Subject: Long-slot toaster with a built-in bun warmer

Hello,

We sell breakfast appliances to European households and want to add a long-slot pop-up toaster that also warms rolls. We expect to sell about 150,000 a year. It should cost us no more than 18 euros ex works, packed.

It must toast two long slices of 230 mm or four ordinary ones 115 mm wide. Slices are up to 110 mm high and 12 to 25 mm thick, and should stand midway between the heaters. Afterwards an 80 mm high slice must stand at least 20 mm above the top, so that fingers can reach it, and must not jump out. Users want adjustable browning, a cancel function, and settings for frozen bread and reheating.

The warmer should carry 150 g of rolls, 80 to 100 mm across, at least 20 mm above the hot top. It has to be built in, with no loose parts, and out of the way while toasting.

On the worktop we can allow 450 x 185 mm including knobs but not the cord, and 250 mm of height with the warmer in use. The mass limit is 2.2 kg with the cord. It should look right beside our brushed-metal kettles.

The supply is 220 to 240 V, 50 Hz, through an earthed CEE 7/7 plug. Please stay below 1600 W, because the kettle is often on the same circuit. No lever should need more than 30 N. The bread must not stay down without power, and a jammed slice must not keep the heaters on. Families make several rounds without a pause. Crumbs must come out without turning the toaster over.

It must pass EN 60335-1 and EN 60335-2-9, including the 60 N pull on the cord.

Regards,
Product management, breakfast range

The designer's answer:

## Bread sets the slots and the stroke

Two ordinary slices side by side need 230 mm, as does one long slice. I make each slot 256 x 29 mm, which leaves 4 mm beside the thickest slice.

The top plate stands 184.5 mm above the worktop. To sink a 110 mm slice, the shelf must go down to 74.5 mm. To lift an 80 mm slice 20 mm clear, it must rise to 124.5 mm. That makes 50 mm the least stroke. I take 70 mm, from 130 down to 60 mm. A tall slice then ends 11 mm above the top heater winding; with the shelf at 74.5 mm it would end 25.5 mm above it.

## Four layout choices

| Choice | Taken | Rejected, and why |
|---|---|---|
| Slots | two long, side by side | one row of four slices: 4 x 115 = 460 mm, over the 450 mm limit; four short slots: no long slice fits |
| Holding the bread down | electromagnet | a mechanical catch also holds without power, and needs its own release |
| Warmer | two wire hoops that swing up into a V | a frame that lifts straight up needs over 20 mm of depth for its legs; the chassis ledges lie 10.5 mm below the top |
| Outside | plastic housing with 0.4 mm steel skins | a self-supporting 0.8 mm steel shell weighs about 1.0 kg, nearly half the limit |

The cost target also favours the plastic housing: one moulding carries the rim, control openings, lever recesses and screw bosses, which a steel shell would need as added pieces.

## Equal heat on four bread faces

Three mica cards stand 46 mm apart with the slots between them. The outer cards give 350 W from one face, the centre card 700 W from two, so each bread face gets 350 W. In series they take 57.5 + 115 + 57.5 = 230 V and 1400 W / 230 V = 6.1 A. A tap gives 12 V for the timer and magnet, which saves a transformer.

Wire grids keep bread off the live ribbon. They pivot near the floor, and light springs close them as the shelf descends.

## Down, held, and up again

The lever's slider runs on a 4 mm rod. Its return spring pulls with 5 N at the top and 16.5 N at the bottom. The 60 N magnet holds 60 / 16.5 = 3.6 times that. When the timer or the cancel button cuts the coil, the slider rises.

The spring stores (5 + 16.5) / 2 x 0.07 = 0.75 J. With an estimated 0.3 kg moving, an undamped rise would reach about 1.9 m/s and throw the toast some 180 mm. A 10 N s/m damper slows it.

A plastic wedge on the slider spreads two inner blades against two outer ones, closing live and neutral together. A relay would add cost for what the lever already does. The open gap is 3.5 mm per pole.

The slider lifts the bread carriage through a buffer spring. If a slice jams, the slider can still rise 15 mm, which draws the wedge back far enough to open both poles.

## One lever for two hoops

The far lever moves a slide 34 mm. Its slanted slots turn the hoops' cranks through 63.5°. Stowed, the hoops lie flat in the gap round the top plate. Raised, their rails stand 53.6 mm apart and reach 223 mm above the worktop. A round 80 mm roll dips about 9 mm between them and clears the plate by 28 mm before the wires give.

Flat-bottomed rolls push the slide down with 2 x 0.75 N x 22.3 mm / 37.5 mm = 0.9 N, where 37.5 mm is the slide's travel per radian at that end. Round ones also press the rails apart, with up to 0.65 N each at 44.7 mm above the axis, which makes it 2.4 N. When the wires give and the roll sinks to 22 mm above the plate, the legs lean about 5.5° further, and it becomes 2 x (0.75 N x 26.5 mm + 0.86 N x 42.4 mm) / 37.5 mm = 3.0 N. A leaf spring in a wall window resists this and the moving parts' weight.

## Hot steel inside cool plastic

The chassis is aluminised, because zinc would peel at the roughly 250 °C expected beside the cards. About 19 mm of air separates shields and housing. The rim's lip ends 4.4 mm above the chassis ledges. Their edge flanges rise only 2.5 mm, except for a 16 mm wide ear at each end that carries the hoops.

| Pieces | Material | Process and what it asks |
|---|---|---|
| Housing, base | PP V0 | injection moulding; draft, side cores, bosses along the pull |
| Lever handles; dial, tray handle | PA6; PP | injection moulding; lever handles and dial cored out |
| Wedge, blade holder; buttons | PBT-GF30 V0; PC | injection moulding; cored from one side |
| Skins | stainless 430, 0.4 mm | blanked and rolled; curved one way only |
| Top plate | stainless 304, 0.4 mm | drawn, then pierced; shallow form |
| End walls; shields, floor, card beam | aluminised DC01, 0.5; 0.3 mm | progressive die; folded tabs replace screws |
| Slider; carriage, warmer slide | S355; galvanised DX51D | progressive die; arms bent from the sheet |
| Bread shelves; crumb tray | stainless 430; aluminium 3003 | progressive die |
| Hoops, grids | stainless 304 wire | bent; grids resistance welded |
| Guide rods; keeper | C10C, nickel plated; DC01, zinc plated | headed wire; blanked disc |
| Switch blades; leaf springs | phosphor bronze; stainless 301 | progressive die; generous bend radii |
| Coil springs | spring steel; stainless 304 for the grids | coiled |
| Circuit boards | FR4 | etched and soldered |

At 150,000 a year these dies and moulds are spread over many pieces. The two end walls are one part, as are both lever handles and both shields.

I buy the heater cards, magnet, damper, thermal fuse, switches, potentiometer, cord with plug, cord grip, feet, terminals and fasteners.

## Building from the chassis outward

1. Set the cards in the floor; add beam, shields, one end wall, grids and shelves, then the second wall. Fold the tabs.
2. Fit top plate, carriage, springs, slider and rod, then hoops, warmer slide and its rod.
3. Screw the power board and chassis to the base. Grip the cord and connect the leads.
4. Fit buttons, control board and skins to the housing. Connect its leads, lower it and screw from below.
5. Push on handles and dial; add feet and tray.

## Check against the brief

The model does not yet have the changes that this list calls for: it still has the simple grid pivots, the weaker leaf spring, the flat places that catch crumbs and the hoop ears in one piece with the chassis.

- **Slice sizes:** met; two 256 x 29 mm slots take 230 x 25 mm, and a 110 mm slice ends 14.5 mm below the top.
- **Centred slices:** missed for thin bread. The grids close to about 12.5 mm at the top of a tall slice, but the foot of a 12 mm slice can stand 7 mm off centre. This is the price of a simple pivot. The grids must close at the foot too; the guides for this have to be worked out and add cost.
- **Browning to 110 mm:** to be tested, as the top 11 mm lies above the windings.
- **Reach:** met; an 80 mm slice stands 25.5 mm proud, over the 20 mm asked.
- **No jumping out:** to be tested; estimated hop 8 mm.
- **Browning, cancel, frozen and reheat:** still open; the dial and three buttons are drawn, but the timer circuit behind them has to be designed.
- **Warmer height:** to be tested; 28 mm unloaded, but an estimated 22 mm when a round roll presses the rails apart.
- **Warmer stowing:** met; the hoops fold into the gap, nothing loose.
- **Warmer load:** probably missed for round rolls, to be tested. The detent holds roughly 1.5 to 2 N. With the moving parts' weight, flat rolls need about 1.5 N and round ones up to 3.6 N, so friction would have to carry the rest. The leaf spring must be stiffer and hold well over 3.6 N by itself; its stress has to be worked out, and the far lever will move less easily. The give of the 0.5 mm wall that it presses on has to be worked out too, as the centre heater card stands only 0.3 mm behind that wall and must not be bowed.
- **Size:** met; 392 x 165 mm, 223 mm high with the hoops up, within 450 x 185 and 250 mm.
- **Mass:** not shown; about 2.0 kg against 2.2 kg, without the timer circuit's parts. All masses must be added up.
- **Metal look:** met by the brushed skins.
- **Power:** met only with nominal heaters; 1400 W at 230 V, 1524 W at 240 V, which leaves just under 5 % to 1600 W. Their purchase specification must keep the tolerance within that.
- **Plug:** met; an earthed CEE 7/7, wired to chassis and skins.
- **Lever force:** to be tested; estimated 24 N at the latch. The far lever's force must be calculated with the stiffer leaf spring.
- **No latch without power; jammed slice:** the first is met, as the magnet lets go without current. The second is still open: the return spring still pulls 16.5 - 15 x 11.5 / 70 = 14 N after the 15 mm overrun; the buffer spring must push back with clearly less, and its force has yet to be worked out.
- **Rounds without a pause:** at risk, to be tested. The control board may reach 105 °C, while common timer chips are rated for 85 °C. I therefore take a chip rated for 125 °C, not in the model yet; the board's other parts must still be checked for 105 °C.
- **Crumbs:** met for those that fall into the sliding tray; missed for the few that land on solid floor, under the last 11 mm at each slot end, on the crossbar at mid-length and on the strips beside the cards. These places must slope down into the openings; the angle has to be tested.
- **Standards:** to be tested. The rim may reach 130 °C above the hoop ears. These must become separate pieces, kept from the heat of the ledges but still earthed, as the hoops can be touched, and the rim be tested against the limits for touch and for PP. The cord grip is estimated to move 0.9 mm under 60 N, where 2 mm is allowed.
- **Cost:** not costed. Shared parts, folded tabs, the lever-driven switch and the heater tap serve it. Parts, assembly and packing must be priced against 18 euros before release.

design.py (build123d, millimetres) builds the pieces and their assembly, and ends with product, the parts list, where each made piece names the folder of its shop programs. Its other words: bodies: what moves as one, the first standing still; joins: how the copies of a body hold; joints: a tree, each at 0 in the pose drawn; holds_by: the pair that keeps a setting, or hand, or load; stops: copies that meet at the end of a range; loops: pins that close a linkage; followers: pushed along until they touch; springs: their two ends; cables: drawn only; order: each copy with the way it comes from, and how far; show: about six seconds of the product at work; comes_out: pulls right out; along: threaded on before the wire is fixed; bends: pressed aside as the other moves; limbs: a latch, tab or flap that bends as part of its piece; carries: the load of its use; yearly: how many are made in a year; spec: the ratings, loads, sizes and flows of such a product. Part 1 of 2:

FILE: design.py
"""Long-slot pop-up toaster with a bun warmer. Y runs along the slots: the lever is at -y, the controls at -x."""
from functools import cache
from math import cos, radians, sin, sqrt, tan

from build123d import *


SIDES = (-1, 1)
UP = (Align.CENTER, Align.CENTER, Align.MIN)
CUT, KEEP = Mode.SUBTRACT, Mode.INTERSECT

# Body
HALF_W, HALF_L, TOP = 74, 191, 183
END_FLAT, END_R, END_TURN, CORNER_R = 7, 85, 26, 51  # the plan of each end: flat, wide arc, corner
FOOT_H, BASE_TOP, WALL, DRAFT = 4, 6, 2, 0.5
FEET = [(a * 56, b * 160) for a in SIDES for b in SIDES]
RIM_R, OPENING_X, OPENING_Y = 1.5, 57, 149.5
RECESS_Y, RECESS_R, RECESS_Z = 201, 27, 71
LEVER_SLOT_W, LEVER_SLOT_Z = 5, (77, 168)
STRIP_Y, STRIP_DEEP, STRIP_R = (-144, -90), 0.6, 6
CONTROL_Y, BUTTON_Z, DIAL_Z = -115.5, (81, 100.5, 120), 47.5
BUTTON, DIAL_D, DIAL_FACE_D, DIAL_X, DIAL_SET = (15, 9.5), 23, 21.5, -84, 150
SKIN_T, SKIN_Z, SKIN_R, WINDOW_X, WINDOW_Z = 0.4, (7, 178), 7, 27.5, 67
REAR_SEAM, CORD_Y, CORD_Z, FOOT_NECK = -133, -134, 15, 5
CORD_PANEL_Y, CORD_PANEL_TOP, CORD_RIB_X, CORD_RIB_Y = (-142.5, -123.5), 23.5, 38, 7.75
SKIN_TAB_Z, TAB_W, FOLD = (46, 96, 146), 8, 3.5
BOND_X, BOND_Z = 67.3, {"body": 58, "end": 74}  # where each skin is earthed
TOWERS, TOWER_Z = [(a * 15, b * 181) for a in SIDES for b in SIDES], 56
PILOT, CLEAR, BOSS_D = 2.3, 3.3, 6.4  # for 2.9 mm tapping screws

# Top plate and bun warmer
PLATE_T, PLATE_X, PLATE_Y, PLATE_TOP, PLATE_TAB_X = 0.4, 48, 142, 184.5, 30
SLOT_X, SLOT_W, SLOT_L, SLOT_LIP, FIELD = 23, 29, 256, 7, (41, 133, 1.2)
HOOP_D, HOOP_Y, HOOP_LEG, HOOP_LEAN, HOOP_R = 2.2, 147.5, 50, 26.5, 7
PIVOT_X, PIVOT_Z, BEARING_Y, BEARING_W = 4.5, 177, 152.5, 16
CRANK, CRANK_DROP, CRANK_Y, CAM_Y, WARMER_STROKE, WARMER_ARM_Z = 36, 15, 157, 162, 34, 130
WEB_Y, DETENT_Z, DETENT_EDGE, LEAF_W, LEAF_T, LEAF_RIVET_Z = 139, 122, 2.5, 12, 0.4, (83.5, 91)

# Chassis
END_Y, END_T, END_X, DECK_Z, LEDGE_Z, FLANGE_Z, FLOOR_Z = 134, 0.5, 55, 20, 174, 176.5, 25
CHASSIS_SCREWS = [(a * 38, b * 147) for a in SIDES for b in SIDES]
SHIELD_X, SHIELD_T, SHIELD_TAB_Z, FLOOR_T = 52, 0.3, (55, 100, 140), 0.3
BEAM_X, BEAM_TAB_Z = 4, 166
CARD_X, CARD_T, CARD_TOP, CARD_ROWS, CARD_TAB_Y, CARD_TAB_Z = (-46, 0, 46), 0.4, 173, 16, 60, (58, 158)
TERMINAL_Y, TERMINAL_Z, TAP_Z = -139.5, (28.5, 38.5), 33.5
GRID_X, GRID_Z, GRID_ROD_D, GRID_WIRE_D, GRID_CLOSE = 17, (33, 145), 2, 1.2, 7
GRID_PITCH, GRID_WIRES, GRID_END, GRID_SLOT_H, GRID_TIP_Y, GRID_SPRING_Y, GRID_EYE_D = 37.8, 8, 137, 3.2, -142, -140.3, 0.8
TRAY_X, TRAY_Y, TRAY_Z, TRAY_T, TRAY_TOP, TONGUE_T, TRAY_RIVETS = (-48, 70), 121, 8.5, 0.4, 17, 1.4, [(64, -80), (64, 80)]
TRAY_SPRING_X, TRAY_SPRING_Y, TRAY_SPRING_T = 48, (139, 147), 0.3
EARTH, LUG_T, LUG_L, LUG_R, CUT_OUT, STAND_OFF, PLUG_AT = (47, -147), 0.75, 16, 2.1, (-100, 42), 7, (215, 205, 19.75)

# Lever, latch and switch
STROKE, ARM_Z, HANDLE = 70, 160, (45, 12)
ROD_Y, ROD_D, ROD_L, ROD_HEAD, ARM_T, ARM_H, ARM_END = 147, 4, 155.5, (6, 1.5), 1.5, 8, 170
SOCKET, BARB_Y, BARB_H = 11, (ARM_END - 5, ARM_END - 1.5), 0.4
SLIDER_Y, EAR_Z, CARRIAGE_Y, CARRIAGE_T, OVERRUN = -153, (119, 171), -137, 1.2, 15
SHELF_Z, SHELF_T = (116, 130), 0.6
SPRING_X, SPRING_Y, SPRING_Z = -19, -147.2, 97
DAMPER_X, DAMPER_Y, DAMPER_Z, DAMPER_D = 13.5, -147.5, 165, 8
KEEPER_X, KEEPER_D, KEEPER_T, FLOAT, SWITCH_X, SWITCH_Y, WEDGE_SCREW_Z = -34, 20, 3, 0.4, 24, -163, (137, 145)
BLADE_T, BLADE_W, BLADE_X, CONTACT_Z, CONTACT_GAP, BLADE_LEG, HOLDER_H = 0.5, (6, 9), 3.6, 47, 3.5, 2, 7
BOARD_T, POWER_Z, POWER_SCREWS = 1.6, 13, [(-49, -160), (-8, -162), (45, -160)]
MAGNET_H, MAGNET_PINS = 22, [(a * 7.5, b * 5) for a in SIDES for b in SIDES]
CONTROL_X, CONTROL_Z, FORK_Y, FORK_LAP, SWITCH_H, POT_L = -64.5, (27, 136), 14, 7, 4.3, 17.5
SWITCH_PINS = [(a * 3.25, b * 2.25) for a in SIDES for b in SIDES]  # 6 x 6 tactile switch
POT_PINS, POT_LUGS = [(k * 2.5, -7) for k in (-1, 0, 1)], [(k * 4.4, 0) for k in SIDES]  # 9 mm potentiometer

POWER_TOP = POWER_Z + BOARD_T
KEEPER_Z = POWER_TOP + MAGNET_H + STROKE
CEILING = LEDGE_Z - END_T
LIP_Z = PIVOT_Z + HOOP_D / 2 + 0.3
FIXED_X = BLADE_X + BLADE_T + 2 + CONTACT_GAP
BLADES = [SWITCH_X + k * (x + BLADE_T / 2) for k in SIDES for x in (BLADE_X, FIXED_X)]
BUFFER_L = EAR_Z[1] - EAR_Z[0] - ARM_T - CARRIAGE_T
CREST = LEVER_SLOT_Z[1] - ARM_Z
RETURN_SPRING, BUFFER_SPRING, GRID_SPRING = (9.5, 0.8, CEILING - SPRING_Z), (6.4, 0.6, BUFFER_L), (2, 0.18, 2 * GRID_X - GRID_ROD_D)  # outside, wire, fitted length
SWING = 90 - HOOP_LEAN
GRIDS = [(s * SLOT_X + k * GRID_X, k) for s in SIDES for k in SIDES]
END_KNEE = END_FLAT + END_R * tan(radians(END_TURN / 2))
CORNER_Y = HALF_L - (HALF_W - END_KNEE) * tan(radians(END_TURN))


def section(t, *corners, r=None):
    """A bent sheet seen end on. The corners lie on one face, the metal to their left; a third number is that bend's inside radius."""
    points = [Vector(c[:2]) for c in corners]
    normals = [Vector(a.Y - b.Y, b.X - a.X).normalized() for a, b in zip(points, points[1:])]
    near, far = [], []
    for c, p, m, n in zip(corners, points, normals[:1] + normals, normals + normals[-1:]):
        turn, inside = m.cross(n).Z, c[2] if len(c) > 2 else r or t
        near.append((p, (abs(turn) > 1e-6) * (inside + t * (turn > 0))))
        far.append((p + (m + n) * (t / (1 + m.dot(n))), (abs(turn) > 1e-6) * (inside + t * (turn < 0))))
    return outline(*[(p.X, p.Y, radius) for p, radius in near + far[::-1]])


def outline(*corners):
    """A face within corners (u, v), or (u, v, radius) where they are round."""
    with BuildSketch(mode=Mode.PRIVATE) as sketch:
        with BuildLine():
            FilletPolyline([c[:2] for c in corners], radius=[c[2] if len(c) > 2 else 0 for c in corners], close=True)
        make_face()
    return sketch.face()


def rect(u, v, r=0):
    return outline((u[0], v[0], r), (u[1], v[0], r), (u[1], v[1], r), (u[0], v[1], r))


def span(middle, width):
    return middle - width / 2, middle + width / 2


def prism(face, plane, *spans, mode=Mode.ADD):
    """Extrudes a face of the XY, XZ or YZ plane over each span of the third axis."""
    axis = Vector(*map(abs, plane.z_dir))
    add([Solid.extrude(Pos(axis * a) * plane.location * face, axis * (b - a)) for a, b in spans], mode=mode)


def block(x, y, z, r=0, mode=Mode.ADD):
    prism(rect(x, y, r), Plane.XY, z, mode=mode)


def holes(plane, points, d, deep=50):
    with Locations(*[plane * Pos(p) for p in points]):
        Cylinder(d / 2, 2 * deep, mode=CUT)


def posts(plane, points, d, high, draft=0.6, mode=Mode.ADD):
    """Cones that stand on the plane and are d across at their tips."""
    with Locations(*[plane * Pos(p) for p in points]):
        Cone(d / 2 + high * tan(radians(draft)), d / 2, high, align=UP, mode=mode)


def pilots(plane, points, deep, d=PILOT - 0.1):
    """Cored holes, for tapping screws as a rule, sunk under the plane."""
    posts(plane.reverse(), [(u, -v) for u, v in points], d, deep, mode=CUT)


def forks(x, root, tip):
    """Two ribs that rise from root to tip and are slotted for the control board's edge."""
    way = 1 if tip > root else -1
    jaw = [(BOARD_T / 2 + 0.1 + lead_in, tip - way * deep) for lead_in, deep in ((1, 0), (0, 1.5), (0, FORK_LAP - 3 + 0.2 * (way < 0)))]
    for k in SIDES:
        loft([Plane.XY.offset(z) * rect((x - more, CONTROL_X + 4.4 + more), span(CONTROL_Y + k * FORK_Y, 1.2 + 2 * more)) for z, more in ((root, abs(tip - root) / 100), (tip, 0))])
        prism(Pos(CONTROL_X + BOARD_T / 2, 0) * outline(*jaw, *[(-u, v) for u, v in jaw[::-1]]), Plane.XZ, span(CONTROL_Y + k * FORK_Y, 2), mode=CUT)


def tab(t, folded, wall=END_T):
    """A tab that runs along +v through a wall and is folded over to -u."""
    return section(t, (0, -1), *([(0, wall + t), (-FOLD, wall + t)] if folded else [(0, wall + FOLD - 0.6 * t)]))


def arm(k, z):
    """A lever's arm, bent out of its slide: deep at the root, with a tooth that catches in the handle."""
    t, y, (under, over) = ARM_T, -SLIDER_Y, span(z, ARM_H)
    prism(section(t, *[(8, k * y), (-t / 2, k * y), (-t / 2, k * (y + 3.5))][::-k]), Plane.XY, (under - 9, over + 5))
    side = [(y + 3.5, under - 9), (y + 3.5, over + 5), (y + 5.4, over, 1), (ARM_END, over), (ARM_END, under), (BARB_Y[1], under), (BARB_Y[0], under - BARB_H), (BARB_Y[0], under), (y + 5.4, under, 1)]
    prism(outline(*[(k * u, *rest) for u, *rest in side]), Plane.YZ, span(0, t))


def wire(d, corners):
    with BuildPart() as bent:
        with BuildLine() as path:
            FilletPolyline([c[:3] for c in corners], radius=[c[3] for c in corners[1:-1]])
        with BuildSketch(Plane(corners[0][:3], z_dir=Vector(corners[1][:3]) - Vector(corners[0][:3]))):
            Circle(d / 2)
        sweep(path=path.line)
    return bent.part


def stack(z, *steps):
    """Cylinders (diameter, length), one on the other from the height z."""
    for d, length in steps:
        with Locations((0, 0, z)):
            Cylinder(d / 2, length, align=UP)
        z += length


def tube(outer, wall, length):
    with BuildPart() as part:
        Cylinder(outer / 2, length, align=UP)
        Cylinder(outer / 2 - wall, length, align=UP, mode=CUT)
    return part.part


def plan(inset=0):
    """The body's outline from above."""
    knee = (END_KNEE - inset * tan(radians(END_TURN / 2)), HALF_L - inset, END_R - inset)
    corner = (HALF_W - inset, CORNER_Y - inset * tan(radians(45 - END_TURN / 2)), CORNER_R - inset)
    half = [corner, knee, (-knee[0], *knee[1:]), (-corner[0], *corner[1:])]
    return outline(*half, *[(-x, -y, r) for x, y, r in half])


def wall_at(z):
    return WALL + (z - BASE_TOP) * tan(radians(DRAFT))


SKINS = {"end": (-STRIP_Y[0], -STRIP_Y[0]), "body": (STRIP_Y[1], REAR_SEAM)}  # each skin's edges at -x and +x, its round end toward +y
BONDS = [Plane((BOND_X, y, BOND_Z[kind]), x_dir=(0, 0, -1), z_dir=(0, 1, 0)) for kind, y in (("body", REAR_SEAM - 1 + SKIN_T), ("end", STRIP_Y[0] + 1))]


def skin_field(kind, play=0):
    """What a skin covers."""
    with BuildPart() as field:
        low, high = SKIN_Z[0] - play, SKIN_Z[1] + play
        for edge, side in zip(SKINS[kind], ((-90, 0), (0, 90))):
            prism(outline((edge - play, low, SKIN_R if kind == "end" else 3), (200, low), (200, high), (edge - play, high, SKIN_R)), Plane.YZ, side)
        prism(rect(span(0, 2 * (WINDOW_X - play)), (WINDOW_Z + play, 200), 4), Plane.XZ, (150, 210), mode=CUT)
        if kind == "body":
            prism(rect((-200, TRAY_Y + 6 - play), (0, CORD_Z + 9 - play), 2), Plane.YZ, (0, 90), mode=CUT)  # for tray and cord
    return field.part


def skin(kind, folded):
    short = 10 if kind == "end" else 0  # the end skin stops this many degrees before the corner does
    back = CORNER_R * (tan(radians(45 - END_TURN / 2)) - tan(radians(45 - (END_TURN + short) / 2)))
    x, y = HALF_W - back * cos(radians(END_TURN)), CORNER_Y + back * sin(radians(END_TURN))
    at = lambda k, edge: (k * (x + (y - edge) * tan(radians(short))), edge)
    front, rear = SKINS[kind]
    bow = [(x, y, CORNER_R - SKIN_T), (END_KNEE, HALF_L, END_R - SKIN_T), (-END_KNEE, HALF_L, END_R - SKIN_T), (-x, y, CORNER_R - SKIN_T)]
    with BuildPart() as part:
        prism(section(SKIN_T, at(1, rear), *bow, at(-1, front)), Plane.XY, SKIN_Z)
        add(skin_field(kind), mode=KEEP)
        for z in SKIN_TAB_Z:  # tabs that fold behind the housing's wall
            deep = HALF_W - wall_at(z + TAB_W) - (0.6 if short else 0.05)
            for k, edge in ((-1, front), (1, rear)):
                root = edge - 1
                path = [at(k, edge + 0.5), at(k, root), *([(k * deep, root), (k * deep, root - FOLD)] if folded else [(k * (deep - FOLD), root)])]
                prism(section(SKIN_T, *path[::-k]), Plane.XY, span(z, TAB_W))
        k, edge = (1, rear) if kind == "body" else (-1, front)  # a straight tab for the earth lead
        prism(section(SKIN_T, *[at(k, edge + 0.5), at(k, edge - 1), (k * (BOND_X - 3.8), edge - 1)][::-k]), Plane.XY, span(BOND_Z[kind], TAB_W))
        holes(Plane.XZ.offset(1 - edge), [(k * BOND_X, BOND_Z[kind])], 2.6, 1)
        for k, edge in ((-1, SKIN_Z[0]), (1, WINDOW_Z)):
            deep, root = HALF_L - wall_at(edge) - 0.05, edge + k
            path = [(HALF_L, edge), (HALF_L, root), *([(deep - SKIN_T, root), (deep - SKIN_T, root - k * FOLD)] if folded else [(deep - FOLD, root)])]
            prism(section(SKIN_T, *path[::k]), Plane.YZ, span(0, TAB_W))
    return part.part


def make_end_skin(folded=True):
    return skin("end", folded)


def make_body_skin(folded=True):
    return skin("body", folded)


STRIP = Plane((STRIP_DEEP - HALF_W, CONTROL_Y, 0), x_dir=(0, -1, 0), z_dir=(-1, 0, 0))  # the control strip's face
CONTROL = STRIP.offset(STRIP_DEEP - HALF_W - CONTROL_X)  # the control board's face


@cache
def housing_room():
    with BuildPart() as room:
        extrude(Pos(0, 0, BASE_TOP) * plan(WALL), TOP - WALL - BASE_TOP, dir=(0, 0, 1), taper=DRAFT)
        fillet(room.edges().group_by(Axis.Z)[-1], 2.5)
        with Locations(*[(0, k * RECESS_Y, RECESS_Z - WALL) for k in SIDES]):
            Cone(RECESS_R + WALL, RECESS_R + WALL + 1.1, TOP - RECESS_Z + WALL, align=UP, mode=CUT)
    return room.part


def strip_section(y, deep, r):
    return Plane.XZ.offset(-y) * outline((-80, 0), (deep - HALF_W, 0), (deep - HALF_W, TOP + 0.1, r), (10 - HALF_W, TOP + 0.1), (10 - HALF_W, 190), (-80, 190))


def make_housing():
    with BuildPart() as housing:
        prism(plan(), Plane.XY, (BASE_TOP, TOP))
        fillet(housing.edges().group_by(Axis.Z)[-1], RIM_R)
        with Locations(*[(0, k * RECESS_Y, RECESS_Z) for k in SIDES]):
            Cone(RECESS_R, RECESS_R + 1.1, TOP - RECESS_Z + 1, align=UP, mode=CUT)
        a, b = STRIP_Y  # the control strip sinks a little and rolls over into the rim
        loft([strip_section(a + 1, -0.2, RIM_R), strip_section(a + 5, STRIP_DEEP, STRIP_R), strip_section(b - 3, STRIP_DEEP, STRIP_R), strip_section(b - 1, -0.2, RIM_R)], ruled=True, mode=CUT)
        with BuildSketch(STRIP):  # collars
            with Locations(*[(0, z) for z in BUTTON_Z]):
                SlotOverall(BUTTON[0] + 5, BUTTON[1] + 4)
            with Locations((0, DIAL_Z)):
                Circle(DIAL_D / 2 + 2)
        extrude(amount=STRIP_DEEP, taper=30)
        with Locations(STRIP * Pos(0, DIAL_Z)):
            with PolarLocations(DIAL_D / 2 + 5, 6):
                Box(2.5, 0.8, 0.6, mode=CUT)  # browning levels
        add(housing_room(), mode=CUT)
        layer = Solid.extrude(plan(-1), (0, 0, TOP)) - Solid.extrude(plan(SKIN_T + 0.05), (0, 0, TOP))
        for kind, turn in (("body", 0), ("end", 180)):
            add(Rot(0, 0, turn) * (skin_field(kind, 0.2) & layer), mode=CUT)  # the skins lie flush

        # The opening for the top plate has a lip that keeps the hoops in their bearings and ends well above the hot chassis
        opening = lambda more: rect(span(0, 2 * (OPENING_X + more)), span(0, 2 * (OPENING_Y + more)), 9 + more)
        extrude(Pos(0, 0, LIP_Z) * opening(1.5), TOP - 1 - LIP_Z, dir=(0, 0, 1), taper=-1)
        extrude(Pos(0, 0, LIP_Z) * opening(0), 10, dir=(0, 0, 1), taper=-1, mode=CUT)
        prism(rect(span(0, LEVER_SLOT_W), LEVER_SLOT_Z, 2.4), Plane.XZ, (-180, -165), mode=CUT)
        x, low, high = LEVER_SLOT_W / 2, WARMER_ARM_Z - HANDLE[1] / 2 - WARMER_STROKE, WARMER_ARM_Z + CREST
        prism(outline((-x, low, 0.3), (x, low, 0.3), (x, high, 2.4), (-x, high, 2.4)), Plane.XZ, (165, 180), mode=CUT)  # its ends stop the warmer's handle

        # Behind the skins: windows, and slots for their tabs
        for k, edge in zip(SIDES, SKINS["body"]):
            side = Plane.YZ.offset(k * 80)
            for z in SKIN_TAB_Z:
                extrude(side * rect((edge + 2, 168), span(z, 38), 4), 28, dir=(-k, 0, 0), taper=1, mode=CUT)
                for slot in ((edge - 1.1, edge + 8), (-168, STRIP_Y[0] + 1.1)):
                    prism(rect(slot, span(z, TAB_W + 0.6)), Plane.YZ, (k * 50, k * 80), mode=CUT)
        for kind, slot in (("body", (REAR_SEAM - 1.1, REAR_SEAM + 8)), ("end", (-168, STRIP_Y[0] + 1.1))):
            prism(rect(slot, span(BOND_Z[kind], TAB_W + 0.6)), Plane.YZ, (50, 80), mode=CUT)
        for z in ((0, SKIN_Z[0]), (WINDOW_Z, WINDOW_Z + 1.2)):
            prism(rect(span(0, TAB_W + 0.6), z), Plane.XZ, (-195, -185), (185, 195), mode=CUT)
        prism(rect(span(0, 2 * TRAY_Y + 5), (0, TRAY_TOP + 1), 1), Plane.YZ, (HALF_W - 5, HALF_W), mode=CUT)
        prism(rect((CORD_PANEL_Y[0] - 0.5, CORD_PANEL_Y[1] + 0.5), (0, CORD_PANEL_TOP + 0.5), 1), Plane.YZ, (HALF_W - 5, HALF_W), mode=CUT)  # comes down over the base's cord panel

        with BuildSketch(STRIP):
            with Locations(*[(0, z) for z in BUTTON_Z]):
                SlotOverall(BUTTON[0] + 0.6, BUTTON[1] + 0.6)
            with Locations((0, DIAL_Z - FORK_LAP / 2)):  # behind the dial only its shaft passes
                SlotCenterToCenter(FORK_LAP, 6.8, rotation=90)
        extrude(amount=5, both=True, mode=CUT)
        posts(STRIP, [(0, DIAL_Z)], DIAL_D + 0.8, 2, -1, CUT)
        forks(3 - HALF_W, TOP - 1.8, CONTROL_Z[1] - FORK_LAP)
        under = Plane.XY.offset(RECESS_Z - 1).reverse()
        posts(under, TOWERS, BOSS_D, RECESS_Z - 1 - TOWER_Z)
        pilots(Plane.XY.offset(TOWER_Z).reverse(), TOWERS, 12)
    return housing.part


@cache
def base_hollows():
    """What is cored into the base from below."""
    with BuildPart() as hollows:
        posts(Plane.XY.offset(FOOT_H), TOWERS, 6.4, TOWER_Z - WALL - FOOT_H)
    return hollows.part


def cord_hole():
    """For the 12 x 10.8 strain relief bushing."""
    with BuildPart() as hole:
        with BuildSketch(Plane.YZ.offset(HALF_W - 4)):
            with Locations((CORD_Y, CORD_Z)):
                Circle(6)
                Rectangle(12, 10.8, mode=KEEP)
        extrude(amount=30)
    return hole.part

def make_base():
    deck = Plane.XY.offset(BASE_TOP)
    with BuildPart() as base:
        prism(plan(), Plane.XY, (FOOT_H, BASE_TOP))
        with BuildSketch(deck):  # the lip that locates the housing
            add(plan(WALL + 0.25))
            add(plan(WALL + 1.55), mode=CUT)
            Rectangle(44, 400, mode=CUT)
            add(rect((60, 90), (CORD_Y - 8, TRAY_Y + 3)), mode=CUT)
        extrude(amount=3)
        with BuildSketch(deck):  # a panel on two gussets takes the pull of the cord
            add(plan())
            add(rect((HALF_W - 2.4, 90), CORD_PANEL_Y), mode=KEEP)
        extrude(amount=CORD_PANEL_TOP - BASE_TOP, taper=DRAFT)
        for y in span(CORD_Y, 2 * CORD_RIB_Y):
            loft([Plane.XY.offset(z) * rect((x, HALF_W - WALL), span(y, wide)) for z, x, wide in ((BASE_TOP, CORD_RIB_X, 1.5), (CORD_Z + 2, HALF_W - 4, 1.2))])
        add(cord_hole(), mode=CUT)
        posts(deck, TOWERS, 9.6, TOWER_Z - BASE_TOP)
        add(base_hollows(), mode=CUT)
        holes(Plane.XY.offset(TOWER_Z), TOWERS, CLEAR, 3)
        for points, top, deep in ((CHASSIS_SCREWS, DECK_Z, 12), (POWER_SCREWS, POWER_Z, 7)):
            posts(deck, points, BOSS_D, top - BASE_TOP)
            pilots(Plane.XY.offset(top), points, deep)
        rods = [(0, k * ROD_Y) for k in SIDES]  # sockets that trap the guide rods' heads
        posts(deck, rods, 5.6, DECK_Z - 1.6 - BASE_TOP)
        pilots(Plane.XY.offset(DECK_Z), rods, DECK_Z - BASE_TOP, 2.4)
        posts(deck, [(DAMPER_X, DAMPER_Y)], DAMPER_D + 3, 4)
        pilots(deck.offset(4), [(DAMPER_X, DAMPER_Y)], 4, DAMPER_D + 0.5)
        forks(6 - HALF_W, BASE_TOP, CONTROL_Z[0] + FORK_LAP)
        for k in SIDES:  # the crumb tray's guides, runners and stop
            prism(outline(*[(k * (TRAY_Y + y), z) for y, z in ((0.4, BASE_TOP), (2, BASE_TOP), (1.85, 13), (0.55, 13))]), Plane.YZ, (TRAY_X[0], TRAY_X[1] - 2))
            block((TRAY_X[0], TRAY_X[1] - 2), span(k * 105, 1.4), (BASE_TOP, TRAY_Z))
            block((TRAY_X[0] - 1.4, TRAY_X[0]), span(k * 105, 12), (BASE_TOP, TRAY_Z + 2))
        with BuildSketch(deck):  # vents
            with Locations((14 - HALF_W, 0)):
                with GridLocations(0, 8, 1, 24):
                    SlotOverall(14, 3.5)
            with Locations(*[(14 - HALF_W, CONTROL_Y + k * 8) for k in (-1, 0, 1)]):
                SlotOverall(14, 3.5)
            with Locations((0, -130), (0, 130), (0, 164)):
                with GridLocations(8, 0, 9, 1):
                    SlotOverall(11, 3.5, rotation=90)
            with Locations((-29, -164), (18, -164)):  # too narrow for a finger or a test pin, under the power board
                with GridLocations(5, 0, 6, 1):
                    SlotOverall(14, 2, rotation=90)
        extrude(amount=-WALL, mode=CUT)
        holes(deck, FEET, FOOT_NECK, WALL)
    return base.part


def plate_form(inset, low):
    """The room under the top plate's upper (0) or lower face."""
    with BuildPart() as form:
        block(span(0, 2 * (PLATE_X - inset)), span(0, 2 * (PLATE_Y - inset)), (low, PLATE_TOP - inset), 9 - inset)
        fillet(form.edges().group_by(Axis.Z)[-1], 3.5 - inset)
        level = lambda z: [e for e in form.edges().filter_by(Plane.XY) if abs(e.center().Z - z + inset) < 0.01 and abs(e.center().X) < PLATE_X - 4 and abs(e.center().Y) < PLATE_Y - 5]
        x, y, deep = FIELD
        more = inset * tan(radians(22.5))
        extrude(Pos(0, 0, PLATE_TOP - deep - inset) * rect(span(0, 2 * (x + more)), span(0, 2 * (y + more)), 5 + more), 2, dir=(0, 0, 1), taper=-45, mode=CUT)
        fillet(level(PLATE_TOP), 1.4 - inset)
        fillet(level(PLATE_TOP - deep), 1 + inset)
        for k in SIDES:
            block(span(k * SLOT_X, SLOT_W + 2.6 + 2 * inset), span(0, SLOT_L + 2.6 + 2 * inset), (PLATE_TOP - SLOT_LIP - inset, 190), 5 + inset, CUT)
        field = max(form.faces().filter_by(Plane.XY), key=lambda f: len(f.inner_wires()))
        fillet([e for w in field.inner_wires() for e in w.edges()], 1.4 - inset)
        fillet(level(PLATE_TOP - SLOT_LIP), 1 + inset)
    return form.part


SLOT_CORNER = [(SLOT_W / 2, SLOT_L / 2, 3.7), (SLOT_W / 2 - 4, SLOT_L / 2, 0), (SLOT_W / 2 - 4, SLOT_L / 2 + 2.9, 0.5)]  # the lip stops at the slot's ends
SLOT = [(a * u, b * v, r) for a, b in ((1, 1), (-1, 1), (-1, -1), (1, -1)) for u, v, r in SLOT_CORNER[::a * b]]


def make_top_plate(folded=True):
    with BuildPart() as plate:
        add(plate_form(0, LEDGE_Z))
        add(plate_form(PLATE_T, LEDGE_Z), mode=CUT)
        for k in SIDES:
            prism(Pos(k * SLOT_X, 0) * outline(*SLOT), Plane.XY, (170, 190), mode=CUT)
        for turn in (0, 180):  # tabs that fold under the end walls' ledges
            prism(Rot(0, turn, 0) * Pos(PLATE_Y - PLATE_T, LEDGE_Z) * Rot(0, 0, 180) * tab(PLATE_T, folded), Plane.YZ, *[span(k * PLATE_TAB_X, TAB_W) for k in SIDES])
    return plate.part


def crank_pin(k, drop):
    """Where the crank pin of the hoop on side k stands."""
    return k * (PIVOT_X + CRANK * cos(radians(drop))), PIVOT_Z - CRANK * sin(radians(drop))


def hoop_path(k):
    """The corners of a hoop about its pivot, each with its radius. The crank at the far end is."""
    x, z = k * HOOP_LEG * sin(radians(HOOP_LEAN)), HOOP_LEG * cos(radians(HOOP_LEAN))
    u, v = crank_pin(k, CRANK_DROP)
    u, v, y, r = u - k * PIVOT_X, v - PIVOT_Z, CRANK_Y, 1.25 * HOOP_D
    return [(0, -BEARING_Y - 4, 0), (0, -HOOP_Y, 0, r), (x, -HOOP_Y, z, HOOP_R), (x, HOOP_Y, z, HOOP_R), (0, HOOP_Y, 0, r), (0, y, 0, r), (u, y, v, r), (u, CAM_Y + 4, v)]


def make_front_hoop():
    return wire(HOOP_D, hoop_path(-1))


def make_rear_hoop():
    return wire(HOOP_D, hoop_path(1))


CAM_SLOTS = [(Vector(crank_pin(k, CRANK_DROP)), Vector(crank_pin(k, CRANK_DROP + SWING)) + (0, WARMER_STROKE)) for k in SIDES]


def make_warmer_slide():
    t, y, low, top, jog = ARM_T, -SLIDER_Y, 101.5, 156, 161.5
    window = span(WARMER_ARM_Z - 2, 26)  # the arm is bent out of this
    cam = [(45, jog + t, 1), (45, jog + 9, 2), (14, TOP - 3, 5)]
    with BuildPart() as slide:
        prism(outline((-LEAF_W / 2, low + t), (12, low + t, 2), (23, top - 20, 5), (23, jog - 2 * t), (9, jog - 2 * t), (9, top - t, 1), (-4.5, top - t), (-4.5, window[1], 1),
                      (2 * t, window[1], 1), (2 * t, window[0], 1), (-LEAF_W / 2, window[0], 1)), Plane.XZ, (y, y + t))
        prism(section(t, (y, low + 5), (y, low), (WEB_Y, low), (WEB_Y, LEAF_RIVET_Z[0] - 5)), Plane.YZ, span(0, LEAF_W))  # lower ear and the detent spring's seat
        prism(section(t, (ROD_Y - 4.5, top), (y, top), (y, top - 5)), Plane.YZ, (-4.5, 4.5))
        prism(section(t, (CAM_Y, jog + 5), (CAM_Y, jog), (y, jog), (y, jog - 5)), Plane.YZ, (9, 23))
        prism(outline(*cam, *[(-u, v, r) for u, v, r in cam[::-1]]), Plane.XZ, (CAM_Y, CAM_Y + t))
        with BuildSketch(Plane.XZ.offset(-CAM_Y)):  # slanted, greased slots turn the cranks
            for a, b in CAM_SLOTS:
                SlotCenterPoint((a + b) / 2, b + (b - a).normalized() * 1.5, HOOP_D + 0.2)
        extrude(amount=-t, mode=CUT)
        arm(1, WARMER_ARM_Z)
        holes(Plane.XY, [(0, ROD_Y)], ROD_D + 0.2, 200)
        holes(Plane.XZ.offset(-WEB_Y), [(0, z) for z in LEAF_RIVET_Z], 2.6, 3)
    return slide.part


def make_detent_spring():
    y, nose = WEB_Y - LEAF_T, END_Y + END_T - DETENT_EDGE - 0.2
    with BuildPart() as leaf:  # its nose presses on the lower edge of a window, and so keeps the hoops up
        prism(section(LEAF_T, (nose + 4, DETENT_Z + 4), (nose, DETENT_Z), (nose + 4, DETENT_Z - 4), (y, LEAF_RIVET_Z[1] + 5), (y, LEAF_RIVET_Z[0] - 5), r=6 * LEAF_T), Plane.YZ, span(0, LEAF_W))
        holes(Plane.XZ.offset(-WEB_Y), [(0, z) for z in LEAF_RIVET_Z], 2.6)
    return leaf.part


def make_end_wall():
    lip = END_T - BEARING_Y
    with BuildPart() as wall:  # both ends are alike
        prism(section(END_T, (SLIDER_Y, DECK_Z), (-END_Y, DECK_Z), (-END_Y, LEDGE_Z), (lip, LEDGE_Z), (lip, FLANGE_Z)), Plane.YZ, (-END_X, END_X))
        prism(rect(span(0, BEARING_W), (FLANGE_Z - 1, PIVOT_Z + 2.5), 0.5), Plane.XZ, (-BEARING_Y, lip))  # only this ear rises toward the plastic rim
        with BuildSketch(Plane.XZ.offset(BEARING_Y)):  # the hoops' bearings
            with Locations(*[(k * PIVOT_X, PIVOT_Z + 3) for k in SIDES]):
                SlotCenterToCenter(6, HOOP_D + 0.15, rotation=90)
        extrude(amount=-END_T, mode=CUT)
        with BuildSketch(Plane.XZ.offset(END_Y)):
            for x, k in GRIDS:
                with Locations((x, GRID_Z[0])):
                    Circle(GRID_ROD_D / 2 + 0.1)
                with Locations((x - k * (GRID_CLOSE / 2 - 0.35), GRID_Z[1] - 0.1)):  # the inner end stops the grid
                    SlotOverall(GRID_CLOSE + GRID_ROD_D + 0.8, GRID_SLOT_H)
            for x in CARD_X:
                add([rect(span(x, 0.8), span(z, 10.4)) for z in CARD_TAB_Z])
                add(rect(span(x, 6), (TERMINAL_Z[0] - 4.5, TERMINAL_Z[1] + 4), 1))
            for k in SIDES:
                add(rect(span(k * SLOT_X, SHELF_T + 0.8), (SHELF_Z[0] - STROKE - 1, SHELF_Z[1]), 0.5))
                add([rect(span(k * (SHIELD_X - SHIELD_T / 2), 0.8), span(z, TAB_W + 0.2)) for z in SHIELD_TAB_Z])
                add(rect(span(k * SLOT_X, TAB_W + 0.2), span(FLOOR_Z - FLOOR_T / 2, 0.8)))
                add(rect(span(k * (BEAM_X - FLOOR_T / 2), 0.8), span(BEAM_TAB_Z, 6.2)))
            add(rect(span(0, LEAF_W + 1), (DETENT_Z - DETENT_EDGE, DETENT_Z + DETENT_EDGE + 1)))
        extrude(amount=END_T, mode=CUT)
        for k in SIDES:
            block(span(k * PLATE_TAB_X, TAB_W + 0.2), span(PLATE_T / 2 - PLATE_Y, 0.8), (CEILING, LEDGE_Z), mode=CUT)
        holes(Plane.XY, [(0, -ROD_Y)], ROD_D + 0.1, 200)
        holes(Plane.XY.offset(LEDGE_Z), [(SPRING_X, SPRING_Y)], 2)
        holes(Plane.XY, CHASSIS_SCREWS, CLEAR)
        holes(Plane.XY.offset(LEDGE_Z), CHASSIS_SCREWS, 6)  # for the screwdriver
        holes(Plane.XY, [EARTH], 4.2)
        holes(Plane.XY, [(-TRAY_SPRING_X, -y) for y in TRAY_SPRING_Y], 2.6)
        block(span(DAMPER_X, DAMPER_D + 0.4), (-170, DAMPER_Y + DAMPER_D / 2 + 0.2), span(DECK_Z, 2), DAMPER_D / 2, CUT)
    return wall.part


def card_slots(xs, z):
    for x in xs:
        for k in SIDES:
            block(span(x, 0.8), span(k * CARD_TAB_Y, 12.4), span(z, 2), mode=CUT)


def make_heat_shield(folded=True):
    inner = SHIELD_X - SHIELD_T
    with BuildPart() as shield:  # its top hooks over the heater card as a support beam
        prism(section(SHIELD_T, (inner + 4, DECK_Z + 1), (SHIELD_X, DECK_Z + 1), (SHIELD_X, CEILING), (42, CEILING), (42, CEILING - 10)), Plane.XZ, (0, END_Y))
        prism(Pos(SHIELD_X, END_Y) * tab(SHIELD_T, folded), Plane.XY, *[span(z, TAB_W) for z in SHIELD_TAB_Z])
        mirror(about=Plane.XZ)
        card_slots(CARD_X[2:], CEILING)
        holes(Plane.YZ.offset(SHIELD_X), [CUT_OUT], 3.1, 1)
    return shield.part


def make_chassis_floor(folded=True):
    x = SHIELD_X - 2
    with BuildPart() as floor:
        prism(section(FLOOR_T, (x, DECK_Z), (x, FLOOR_Z), (-x, FLOOR_Z), (-x, DECK_Z)), Plane.XZ, (-END_Y, 0))
        prism(Pos(-END_Y, FLOOR_Z) * Rot(0, 0, 90) * tab(FLOOR_T, folded), Plane.YZ, *[span(k * SLOT_X, TAB_W) for k in SIDES])
        for k in SIDES:  # crumbs fall through
            block(span(k * SLOT_X, 34), (4 - TRAY_Y, -4), span(FLOOR_Z, 2), 4, CUT)
        mirror(about=Plane.XZ)
        card_slots(CARD_X, FLOOR_Z)
    return floor.part


def make_card_beam(folded=True):
    with BuildPart() as beam:
        prism(section(FLOOR_T, (BEAM_X, BEAM_TAB_Z - 4), (BEAM_X, CEILING), (-BEAM_X, CEILING), (-BEAM_X, BEAM_TAB_Z - 4)), Plane.XZ, (0, END_Y))
        for turn in (0, 180):
            prism(Rot(0, turn, 0) * Pos(FLOOR_T - BEAM_X, END_Y) * tab(FLOOR_T, folded), Plane.XY, span(BEAM_TAB_Z, 6))
        mirror(about=Plane.XZ)
        card_slots([0], CEILING)
    return beam.part


@cache
def make_ribbon(face):
    """A heater card's winding and eyelets: on the face toward the bread (1 or -1), or on both (0)."""
    reach, top, wound = END_Y - 8, CARD_TOP - 14, face or -1
    zs = [50 + i * (top - 50) / (CARD_ROWS - 1) for i in range(CARD_ROWS)]
    with BuildPart() as ribbon:
        for k, lead in ((-wound, [TERMINAL_Z[1]]), (wound, [TERMINAL_Z[0], TAP_Z])):
            turns = [(s * (-1) ** i * reach, z - 0.5 * (-1) ** i) for i, z in enumerate(lead + zs) for s in SIDES]
            rest = [(0.5, turns[0][1]), (0.5, top)] if k == -face else turns[1:]
            prism(section(1, (TERMINAL_Y, turns[0][1]), *rest, r=0.5), Plane.YZ, span(k * (CARD_T / 2 + 0.1), 0.2))
        prism(rect((TERMINAL_Y, 3 - reach), span(TAP_Z, 1)), Plane.YZ, span(wound * (CARD_T / 2 + 0.1), 0.2))  # the tap lies at a twentieth of all three windings
        with Locations(*[Plane.YZ * Pos(p) for p in [(TERMINAL_Y, z) for z in (*TERMINAL_Z, TAP_Z)] + [(0, top)]]):
            Cylinder(1.5, 1.4)
    return ribbon.part


def make_mica(face):
    with BuildPart() as card:
        with BuildSketch(Plane.YZ):
            add(rect(span(0, 2 * END_Y - 0.6), (FLOOR_Z, CARD_TOP)))
            add([rect(span(0, 2 * END_Y + 4), span(z, 10)) for z in CARD_TAB_Z])
            add([rect(span(k * CARD_TAB_Y, 12), (FLOOR_Z - 2.5, CARD_TOP + 2.5)) for k in SIDES])
            add(rect((TERMINAL_Y - 3, 0), (TERMINAL_Z[0] - 2.5, TERMINAL_Z[1] + 2.5)))
            if not face:
                add(rect((END_Y - 2.5, END_Y + 2), span(DETENT_Z, 10), 1), mode=CUT)  # room for the detent spring's nose
        extrude(amount=CARD_T / 2, both=True)
        for y in (-96, -32, 32, 96):  # retaining strips
            block((-0.8, 0.8), span(y, 8), (FLOOR_Z + 2, CARD_TOP - 8))
        add(make_ribbon(face), mode=CUT)
    return card.part


def make_grid_pivot():
    with BuildPart() as rod:
        Cylinder(GRID_ROD_D / 2, 2 * GRID_END, rotation=(90, 0, 0))
    return rod.part


def make_grid_rod():
    with BuildPart() as rod:  # the spring hooks into its eye, and so stays out of the carriage's way
        with Locations(Plane.ZX.offset(GRID_TIP_Y)):
            Cylinder(GRID_ROD_D / 2, GRID_END - GRID_TIP_Y, align=UP)
        holes(Plane.XY, [(0, GRID_SPRING_Y)], GRID_EYE_D)
    return rod.part


def grid_path():
    """One wire runs up and down to form a grid's bars."""
    return [(0, (i - (GRID_WIRES - 1) / 2) * GRID_PITCH, z, 3) for i in range(GRID_WIRES) for z in (GRID_Z[0] - 5, CEILING - 4)[::(-1) ** i]]


def make_grid_wire():
    return wire(GRID_WIRE_D, grid_path())


def make_guide_rod():
    with BuildPart() as rod:
        Cylinder(ROD_D / 2, ROD_L, align=UP)
        with Locations((0, 0, -ROD_HEAD[1])):
            Cylinder(ROD_HEAD[0] / 2, ROD_HEAD[1], align=UP)
    return rod.part


def make_bread_shelf(folded=True):
    low, top = SHELF_Z
    with BuildPart() as shelf:
        block(span(0, SHELF_T), (CARRIAGE_Y, END_Y + 3), (low, top - 2 * SHELF_T))
        finger = section(SHELF_T, (SHELF_T / 2, low), (SHELF_T / 2, top), (-12, top))
        for i in range(2 * GRID_WIRES - 2):  # fingers to left and right, between the grid's wires
            prism(Rot(0, 180 * i, 0) * finger, Plane.XZ, span((i + 1.5 - GRID_WIRES) * GRID_PITCH / 2, 8))
        prism(Pos(-SHELF_T / 2, CARRIAGE_Y) * Rot(0, 0, 180) * tab(SHELF_T, folded, CARRIAGE_T), Plane.XY, (low + 2, top - 2.5))
    return shelf.part


def make_carriage():
    low, top, plate = SHELF_Z[0] - 2, EAR_Z[1], (CARRIAGE_Y - CARRIAGE_T, CARRIAGE_Y)
    wide, z, foot = GRID_X - GRID_ROD_D / 2, GRID_Z[1], low + 2 * CARRIAGE_T
    with BuildPart() as carriage:
        prism(section(CARRIAGE_T, (-ROD_Y - 4.5, low), (CARRIAGE_Y, low), (CARRIAGE_Y, top), (-ROD_Y - 4.5, top)), Plane.YZ, (-4, 4))
        prism(rect((-SLOT_X, SLOT_X), (foot, z - 2.5)), Plane.XZ, plate)
        for k in SIDES:  # tongues that spread the grids as the carriage rises
            half = [(wide, foot, 2), (wide, z + 2, 5), (wide - GRID_CLOSE - 1, z + 25, 2)]
            prism(Pos(k * SLOT_X, 0) * outline(*half, *[(-u, v, r) for u, v, r in half[::-1]]), Plane.XZ, plate)
            block(span(k * SLOT_X, CARRIAGE_T + 0.05), plate, (SHELF_Z[0] + 1.9, SHELF_Z[1] - 2.4), mode=CUT)
            prism(rect(span(k * SLOT_X, 14), (z - 10, z + 16), 3), Plane.XZ, plate, mode=CUT)
        block((-1.7, 1.7), plate, (EAR_Z[0] - 0.3, EAR_Z[0] + ARM_T + OVERRUN), mode=CUT)  # limits the slider's overrun
        holes(Plane.XY, [(0, -ROD_Y)], ROD_D + 0.2, 200)
    return carriage.part


def make_slider():
    t, y, top, low = ARM_T, SLIDER_Y, EAR_Z[1], EAR_Z[0] + ARM_T
    seat, neck = KEEPER_Z + KEEPER_T + FLOAT + t, 2 * t
    with BuildPart() as slider:
        prism(outline((neck, top - t), (neck, 145, 1), (-20, 145, 3), (KEEPER_X - 8, 125, 3), (KEEPER_X - 8, seat + t), (SPRING_X - 5, seat + t, 1), (SPRING_X - 5, SPRING_Z + t), (SPRING_X + 5, SPRING_Z + t),
                      (SPRING_X + 5, low + t, 2), (SWITCH_X + 7, low + t, 2), (SWITCH_X + 7, 150, 2), (20, 154, 2), (20, top - t)), Plane.XZ, (y - t, y))
        prism(section(t, (y, top - 5), (y, top), (y + 2, top)), Plane.YZ, (neck, 20))
        prism(outline((20, y + t + 0.3), (20, y + 4, 1), (4.5, 2 - ROD_Y, 1), (4.5, 4.5 - ROD_Y, 1.5), (-4.5, 4.5 - ROD_Y, 2), (-4.5, y + t + 0.3, 2)), Plane.XY, (top, top + t))
        prism(section(t, (4.5 - ROD_Y, low), (y, low), (y, low + 5)), Plane.YZ, (-4.5, 4.5))
        block((-1.5, 1.5), (4 - ROD_Y, CARRIAGE_Y + 0.6), (EAR_Z[0], low))
        prism(section(t, (SPRING_Y + 4, SPRING_Z), (y, SPRING_Z), (y, SPRING_Z + 5)), Plane.YZ, span(SPRING_X, 10))
        prism(section(t, (y - t, seat + 5), (y - t, seat), (SWITCH_Y - 5, seat)), Plane.YZ, span(KEEPER_X, 16))
        arm(-1, ARM_Z)
        holes(Plane.XY, [(0, -ROD_Y)], ROD_D + 0.2, 200)
        holes(Plane.XY.offset(SPRING_Z), [(SPRING_X, SPRING_Y)], 2, 3)
        holes(Plane.XY.offset(seat), [(KEEPER_X, SWITCH_Y)], 3.1, 3)
        holes(Plane.XZ.offset(-y), [(DAMPER_X, DAMPER_Z)] + [(SWITCH_X, z) for z in WEDGE_SCREW_Z], CLEAR, 2)
    return slider.part


def make_keeper():
    with BuildPart() as keeper:  # it floats on its rivet, and so lies flat on both poles
        Cylinder(KEEPER_D / 2, KEEPER_T, align=UP)
        Hole(2.15)
    return keeper.part


def make_switch_wedge():
    shoulder, top, half, deep = POWER_TOP + CONTACT_Z + 4.5 + STROKE, WEDGE_SCREW_Z[1] + 8, BLADE_X + 6.5, 14
    face = outline((2.6, shoulder - 16, 1.5), (half, shoulder, 3), (half, top, 3), (-half, top, 3), (-half, shoulder, 3), (-2.6, shoulder - 16, 1.5))
    bosses = [(0, z) for z in WEDGE_SCREW_Z]
    with BuildPart() as wedge:
        extrude(face, deep, dir=(0, 0, 1), taper=DRAFT)
        extrude(outline((1.6, shoulder - 14, 0.8), (half - 1.6, shoulder + 0.4, 1.4), (half - 1.6, top - 1.6, 1.4), (1.6 - half, top - 1.6, 1.4), (1.6 - half, shoulder + 0.4, 1.4), (-1.6, shoulder - 14, 0.8)), deep - 1.6, dir=(0, 0, 1), taper=DRAFT, mode=CUT)
        posts(Plane.XY.offset(deep - 1).reverse(), [(u, -v) for u, v in bosses], 5.8, deep - 1, 1)
        posts(Plane.XY, bosses, PILOT, deep - 2, mode=CUT)
    return wedge.part

def make_blade_holder():
    with BuildPart() as holder:  # the blades lean on the outer sides of its slits, which spares their soldered legs
        for inset, mode in ((0, Mode.ADD), (1.4, CUT)):
            extrude(rect(span(0, 25.4 - 2 * inset), span(0, 13.4 - 2 * inset), 2 - inset), HOLDER_H - inset, dir=(0, 0, 1), taper=1, mode=mode)
        for x, wide in zip((BLADE_X, FIXED_X), BLADE_W):
            for k in SIDES:
                block(span(k * (x + BLADE_T - 0.55), 1.1), span(0, wide + 0.4), (0, HOLDER_H), mode=CUT)
    return holder.part


def blade(wide, *path):
    with BuildPart() as part:
        prism(section(BLADE_T, *path, (0, 0), r=3 * BLADE_T), Plane.XZ, span(0, wide))
        block((0, BLADE_T), span(0, wide + 2), (HOLDER_H, HOLDER_H + 2))  # ears keep the holder down
        for k in SIDES:
            block((0, BLADE_T), span(k * BLADE_LEG, 1.2), (-3.2, 0))
        holes(Plane.YZ, [(0, CONTACT_Z)], 2.1)
    return part.part


def make_moving_blade():
    return blade(BLADE_W[0], (2.5, CONTACT_Z + 10.5), (0, CONTACT_Z + 6))


def make_fixed_blade():
    return blade(BLADE_W[1], (0, CONTACT_Z + 3.5))


def make_lever_handle():
    half, high = HANDLE[0] / 2, HANDLE[1]
    front, back = RECESS_Y - 5, RECESS_Y - RECESS_R + 1
    under = Plane.XY.offset(-high / 2)
    with BuildPart() as handle:
        for inset, mode in ((0, Mode.ADD), (WALL, CUT)):  # a grip that fills the recess, cored from below
            with BuildSketch(under) as grip:
                with Locations((0, -RECESS_Y)):
                    Circle(RECESS_Y - back - inset)
                with Locations((0, 100 - front)):
                    Circle(100 - inset, mode=KEEP)
                Rectangle(2 * (half - inset), 500, mode=KEEP)
                fillet(grip.vertices(), 0.8 if inset else 1.5)
            with BuildPart(mode=mode) as lump:
                extrude(grip.sketch, high - inset)
                draft(lump.faces() - lump.faces().filter_by(Plane.XY), under, 1)
                fillet(lump.edges().group_by(Axis.Z)[-1], 0.5 if inset else 0.8)
        extrude(under * rect((-2.1, 2.1), (-back - 1.5, SOCKET - ARM_END)), high, dir=(0, 0, 1), taper=DRAFT)  # the stem and its socket
        prism(rect((-1.9, 1.9), (CREST - 4, CREST), 1.85), Plane.XZ, (2.1 - back, 5 - back))  # meets the top of the slot
        block(span(0, ARM_T), (-ARM_END, 0), span(0, ARM_H), mode=CUT)
        block(span(0, ARM_T), (-BARB_Y[1], -BARB_Y[0]), (-high, 0), mode=CUT)
    return handle.part


def d_shaft(d, wall=0):
    """The potentiometer's 6 mm shaft, 4.5 across its flat."""
    with BuildSketch(mode=Mode.PRIVATE) as sketch:
        Circle(d / 2 + wall)
        add(rect((-5, 5), (-5, 3 - 4.5 - wall)), mode=CUT)
    return sketch.face()


def make_dial():
    high, shaft_end = STRIP.origin.X - DIAL_X, STRIP.origin.X - CONTROL_X + POT_L
    with BuildPart() as dial:
        with Locations((0, 0, 0.4)):
            Cone(DIAL_D / 2, DIAL_FACE_D / 2, high - 0.4, align=UP)
            fillet(dial.edges().sort_by(Axis.Z)[-1], 0.8)
            Cone(DIAL_D / 2 - 1.6, DIAL_FACE_D / 2 - 1.5, high - 0.4 - WALL, align=UP, mode=CUT)
        extrude(Pos(0, 0, shaft_end - 6) * d_shaft(6, 1.2), 6, dir=(0, 0, 1), taper=-DRAFT)  # hub
        prism(d_shaft(5.95), Plane.XY, (0, shaft_end), mode=CUT)
        with Locations((0, 0, shaft_end - 5.5)):  # crush ribs grip the shaft
            with PolarLocations(3.3, 3, 30, 180):
                Cone(0.3, 0.5, 5.5, align=UP)
        with Locations((0, 7, high + 1.4)):
            Sphere(2, mode=CUT)  # pointer
    return dial.part


def make_button():
    """Of smoked plastic, so that the lamp behind the top one shines through."""
    under = Plane.XY.offset(-4.2)
    with BuildPart() as button:
        with BuildSketch(under):  # flange and stem
            SlotOverall(BUTTON[0] + 3.5, BUTTON[1] + 3.5)
        extrude(amount=1.2)
        with BuildSketch(under.offset(1.2)):
            SlotOverall(*BUTTON)
        extrude(amount=5.5, taper=1.5)
        fillet(button.edges().group_by(Axis.Z)[-1], 1)
        with BuildSketch(under):
            SlotOverall(BUTTON[0] - 2.6, BUTTON[1] - 2.6)
        extrude(amount=5.2, taper=1.5, mode=CUT)
        posts(Plane.XY.offset(1.5).reverse(), [(0, 0)], 2, 1.5 + CONTROL_X - STRIP.origin.X - SWITCH_H)
    return button.part


def make_crumb_tray():
    t, high, side = TRAY_T, TRAY_TOP - 1, TRAY_Y
    with BuildPart() as tray:
        prism(section(t, (-side, high), (-side, TRAY_Z), (side, TRAY_Z), (side, high)), Plane.YZ, (TRAY_X[0] + 3 * t, TRAY_X[1]))
        prism(section(t, (TRAY_X[0], high), (TRAY_X[0], TRAY_Z), (0, TRAY_Z)), Plane.XZ, (3 * t - side, -6), (6, side - 3 * t))
        x = TRAY_X[0]  # a ramp lifts the tray spring
        prism(outline((x - 1, high - 3.5), (x + 3, high - 3.5), (x + 13, high), (x - 1, high)), Plane.XZ, (-side, side), mode=CUT)
        holes(Plane.XY, TRAY_RIVETS, 3.1)
    return tray.part


def make_tray_spring():
    t, high = TRAY_SPRING_T, TRAY_TOP - 1
    with BuildPart() as leaf:  # it rubs on the tray's rim, to hold it in and to earth it
        prism(section(t, (TRAY_Y - 4, high), (TRAY_Y + 3, high), (END_Y + 1, DECK_Z - t), (TRAY_SPRING_Y[1] + 5, DECK_Z - t), r=6 * t), Plane.YZ, span(0, 8))
        holes(Plane.XY, [(0, y) for y in TRAY_SPRING_Y], 2.6)
    return leaf.part


def make_tray_handle():
    z, x = TRAY_Z + TRAY_T, HALF_W
    with BuildPart() as handle:
        prism(outline((x - 16, z), (x - 2.2, z), (x - 2.1, BASE_TOP + 0.4), (x - 0.1, BASE_TOP + 0.4), (x, TRAY_TOP - 1.5), (x + 6, TRAY_TOP - 1.5), (x + 6, TRAY_TOP + 0.5, 0.6), (x - 2, TRAY_TOP + 0.5, 1),
                      (x - 2.1, z + TONGUE_T, 0.4), (x - 16, z + TONGUE_T)), Plane.XZ, span(0, 2 * TRAY_Y - 3))
        holes(Plane.XY, TRAY_RIVETS, 3.1)
    return handle.part


POWER_OUTLINE = [(-55, -154), (52, -154), (52, -168), (45, -175), (-45, -175), (-55, -165)]
CONTROL_EDGE = [(-19, 0), *[(k * FORK_Y + u, v) for k in SIDES for u, v in ((-0.8, 0), (-0.8, 3), (0.8, 3), (0.8, 0))], (19, 0)]  # notched for the forks
CONTROL_OUTLINE = [(u, CONTROL_Z[0] + v) for u, v in CONTROL_EDGE] + [(-u, CONTROL_Z[1] - v) for u, v in CONTROL_EDGE]


def make_power_board():
    with BuildPart() as board:
        prism(outline(*POWER_OUTLINE), Plane.XY, (0, BOARD_T))
        holes(Plane.XY, POWER_SCREWS, 3.2)
        holes(Plane.XY, [(x, SWITCH_Y + k * BLADE_LEG) for x in BLADES for k in SIDES], 1.4)
        holes(Plane.XY, [(KEEPER_X + x, SWITCH_Y + y) for x, y in MAGNET_PINS], 1.3)
    return board.part


def make_control_board():
    with BuildPart() as board:
        prism(outline(*CONTROL_OUTLINE), Plane.XY, (0, BOARD_T))
        holes(Plane.XY, [(u, z + v) for z in BUTTON_Z for u, v in SWITCH_PINS] + [(u, DIAL_Z + v) for u, v in POT_PINS], 1)
        holes(Plane.XY, [(u, DIAL_Z + v) for u, v in POT_LUGS], 2)
    return board.part


# Bought parts
def legs(points, d, length=3.2):
    with Locations(*[(u, v, -length) for u, v in points]):
        Cylinder(d / 2, length + 0.5, align=UP)


def make_electromagnet():
    with BuildPart() as magnet:
        block((-10, 10), (-7, 7), (0, 2))
        block((-9.5, 9.5), (-6.5, 6.5), (2, MAGNET_H - 3), 4)
        for k in SIDES:
            block(span(k * 6, 4), (-6, 6), (2, MAGNET_H))
        legs(MAGNET_PINS, 1.1)
    return magnet.part


def make_keeper_rivet():
    with BuildPart() as rivet:  # its head passes between the magnet's poles
        stack(-1, (5.5, 1), (4, KEEPER_T + FLOAT), (3.05, ARM_T), (4.2, 1))
    return rivet.part


def make_damper_body():
    low, top = BASE_TOP + 0.3, DAMPER_Z - STROKE - 4.5
    with BuildPart() as body:
        stack(low, (DAMPER_D, DECK_Z - 1.5 - low), (DAMPER_D + 3, 1.5), (DAMPER_D, top - DECK_Z))
        holes(Plane.XY.offset(top), [(0, 0)], 2.1, STROKE + 9)
    return body.part


def make_damper_rod():
    with BuildPart() as rod:
        stack(DAMPER_Z - STROKE - 10, (2, STROKE + 8))
        block((-3, 3), (SLIDER_Y - DAMPER_Y, 2), span(DAMPER_Z, 6), 0.5)
        holes(Plane.XZ, [(0, DAMPER_Z)], PILOT)
    return rod.part
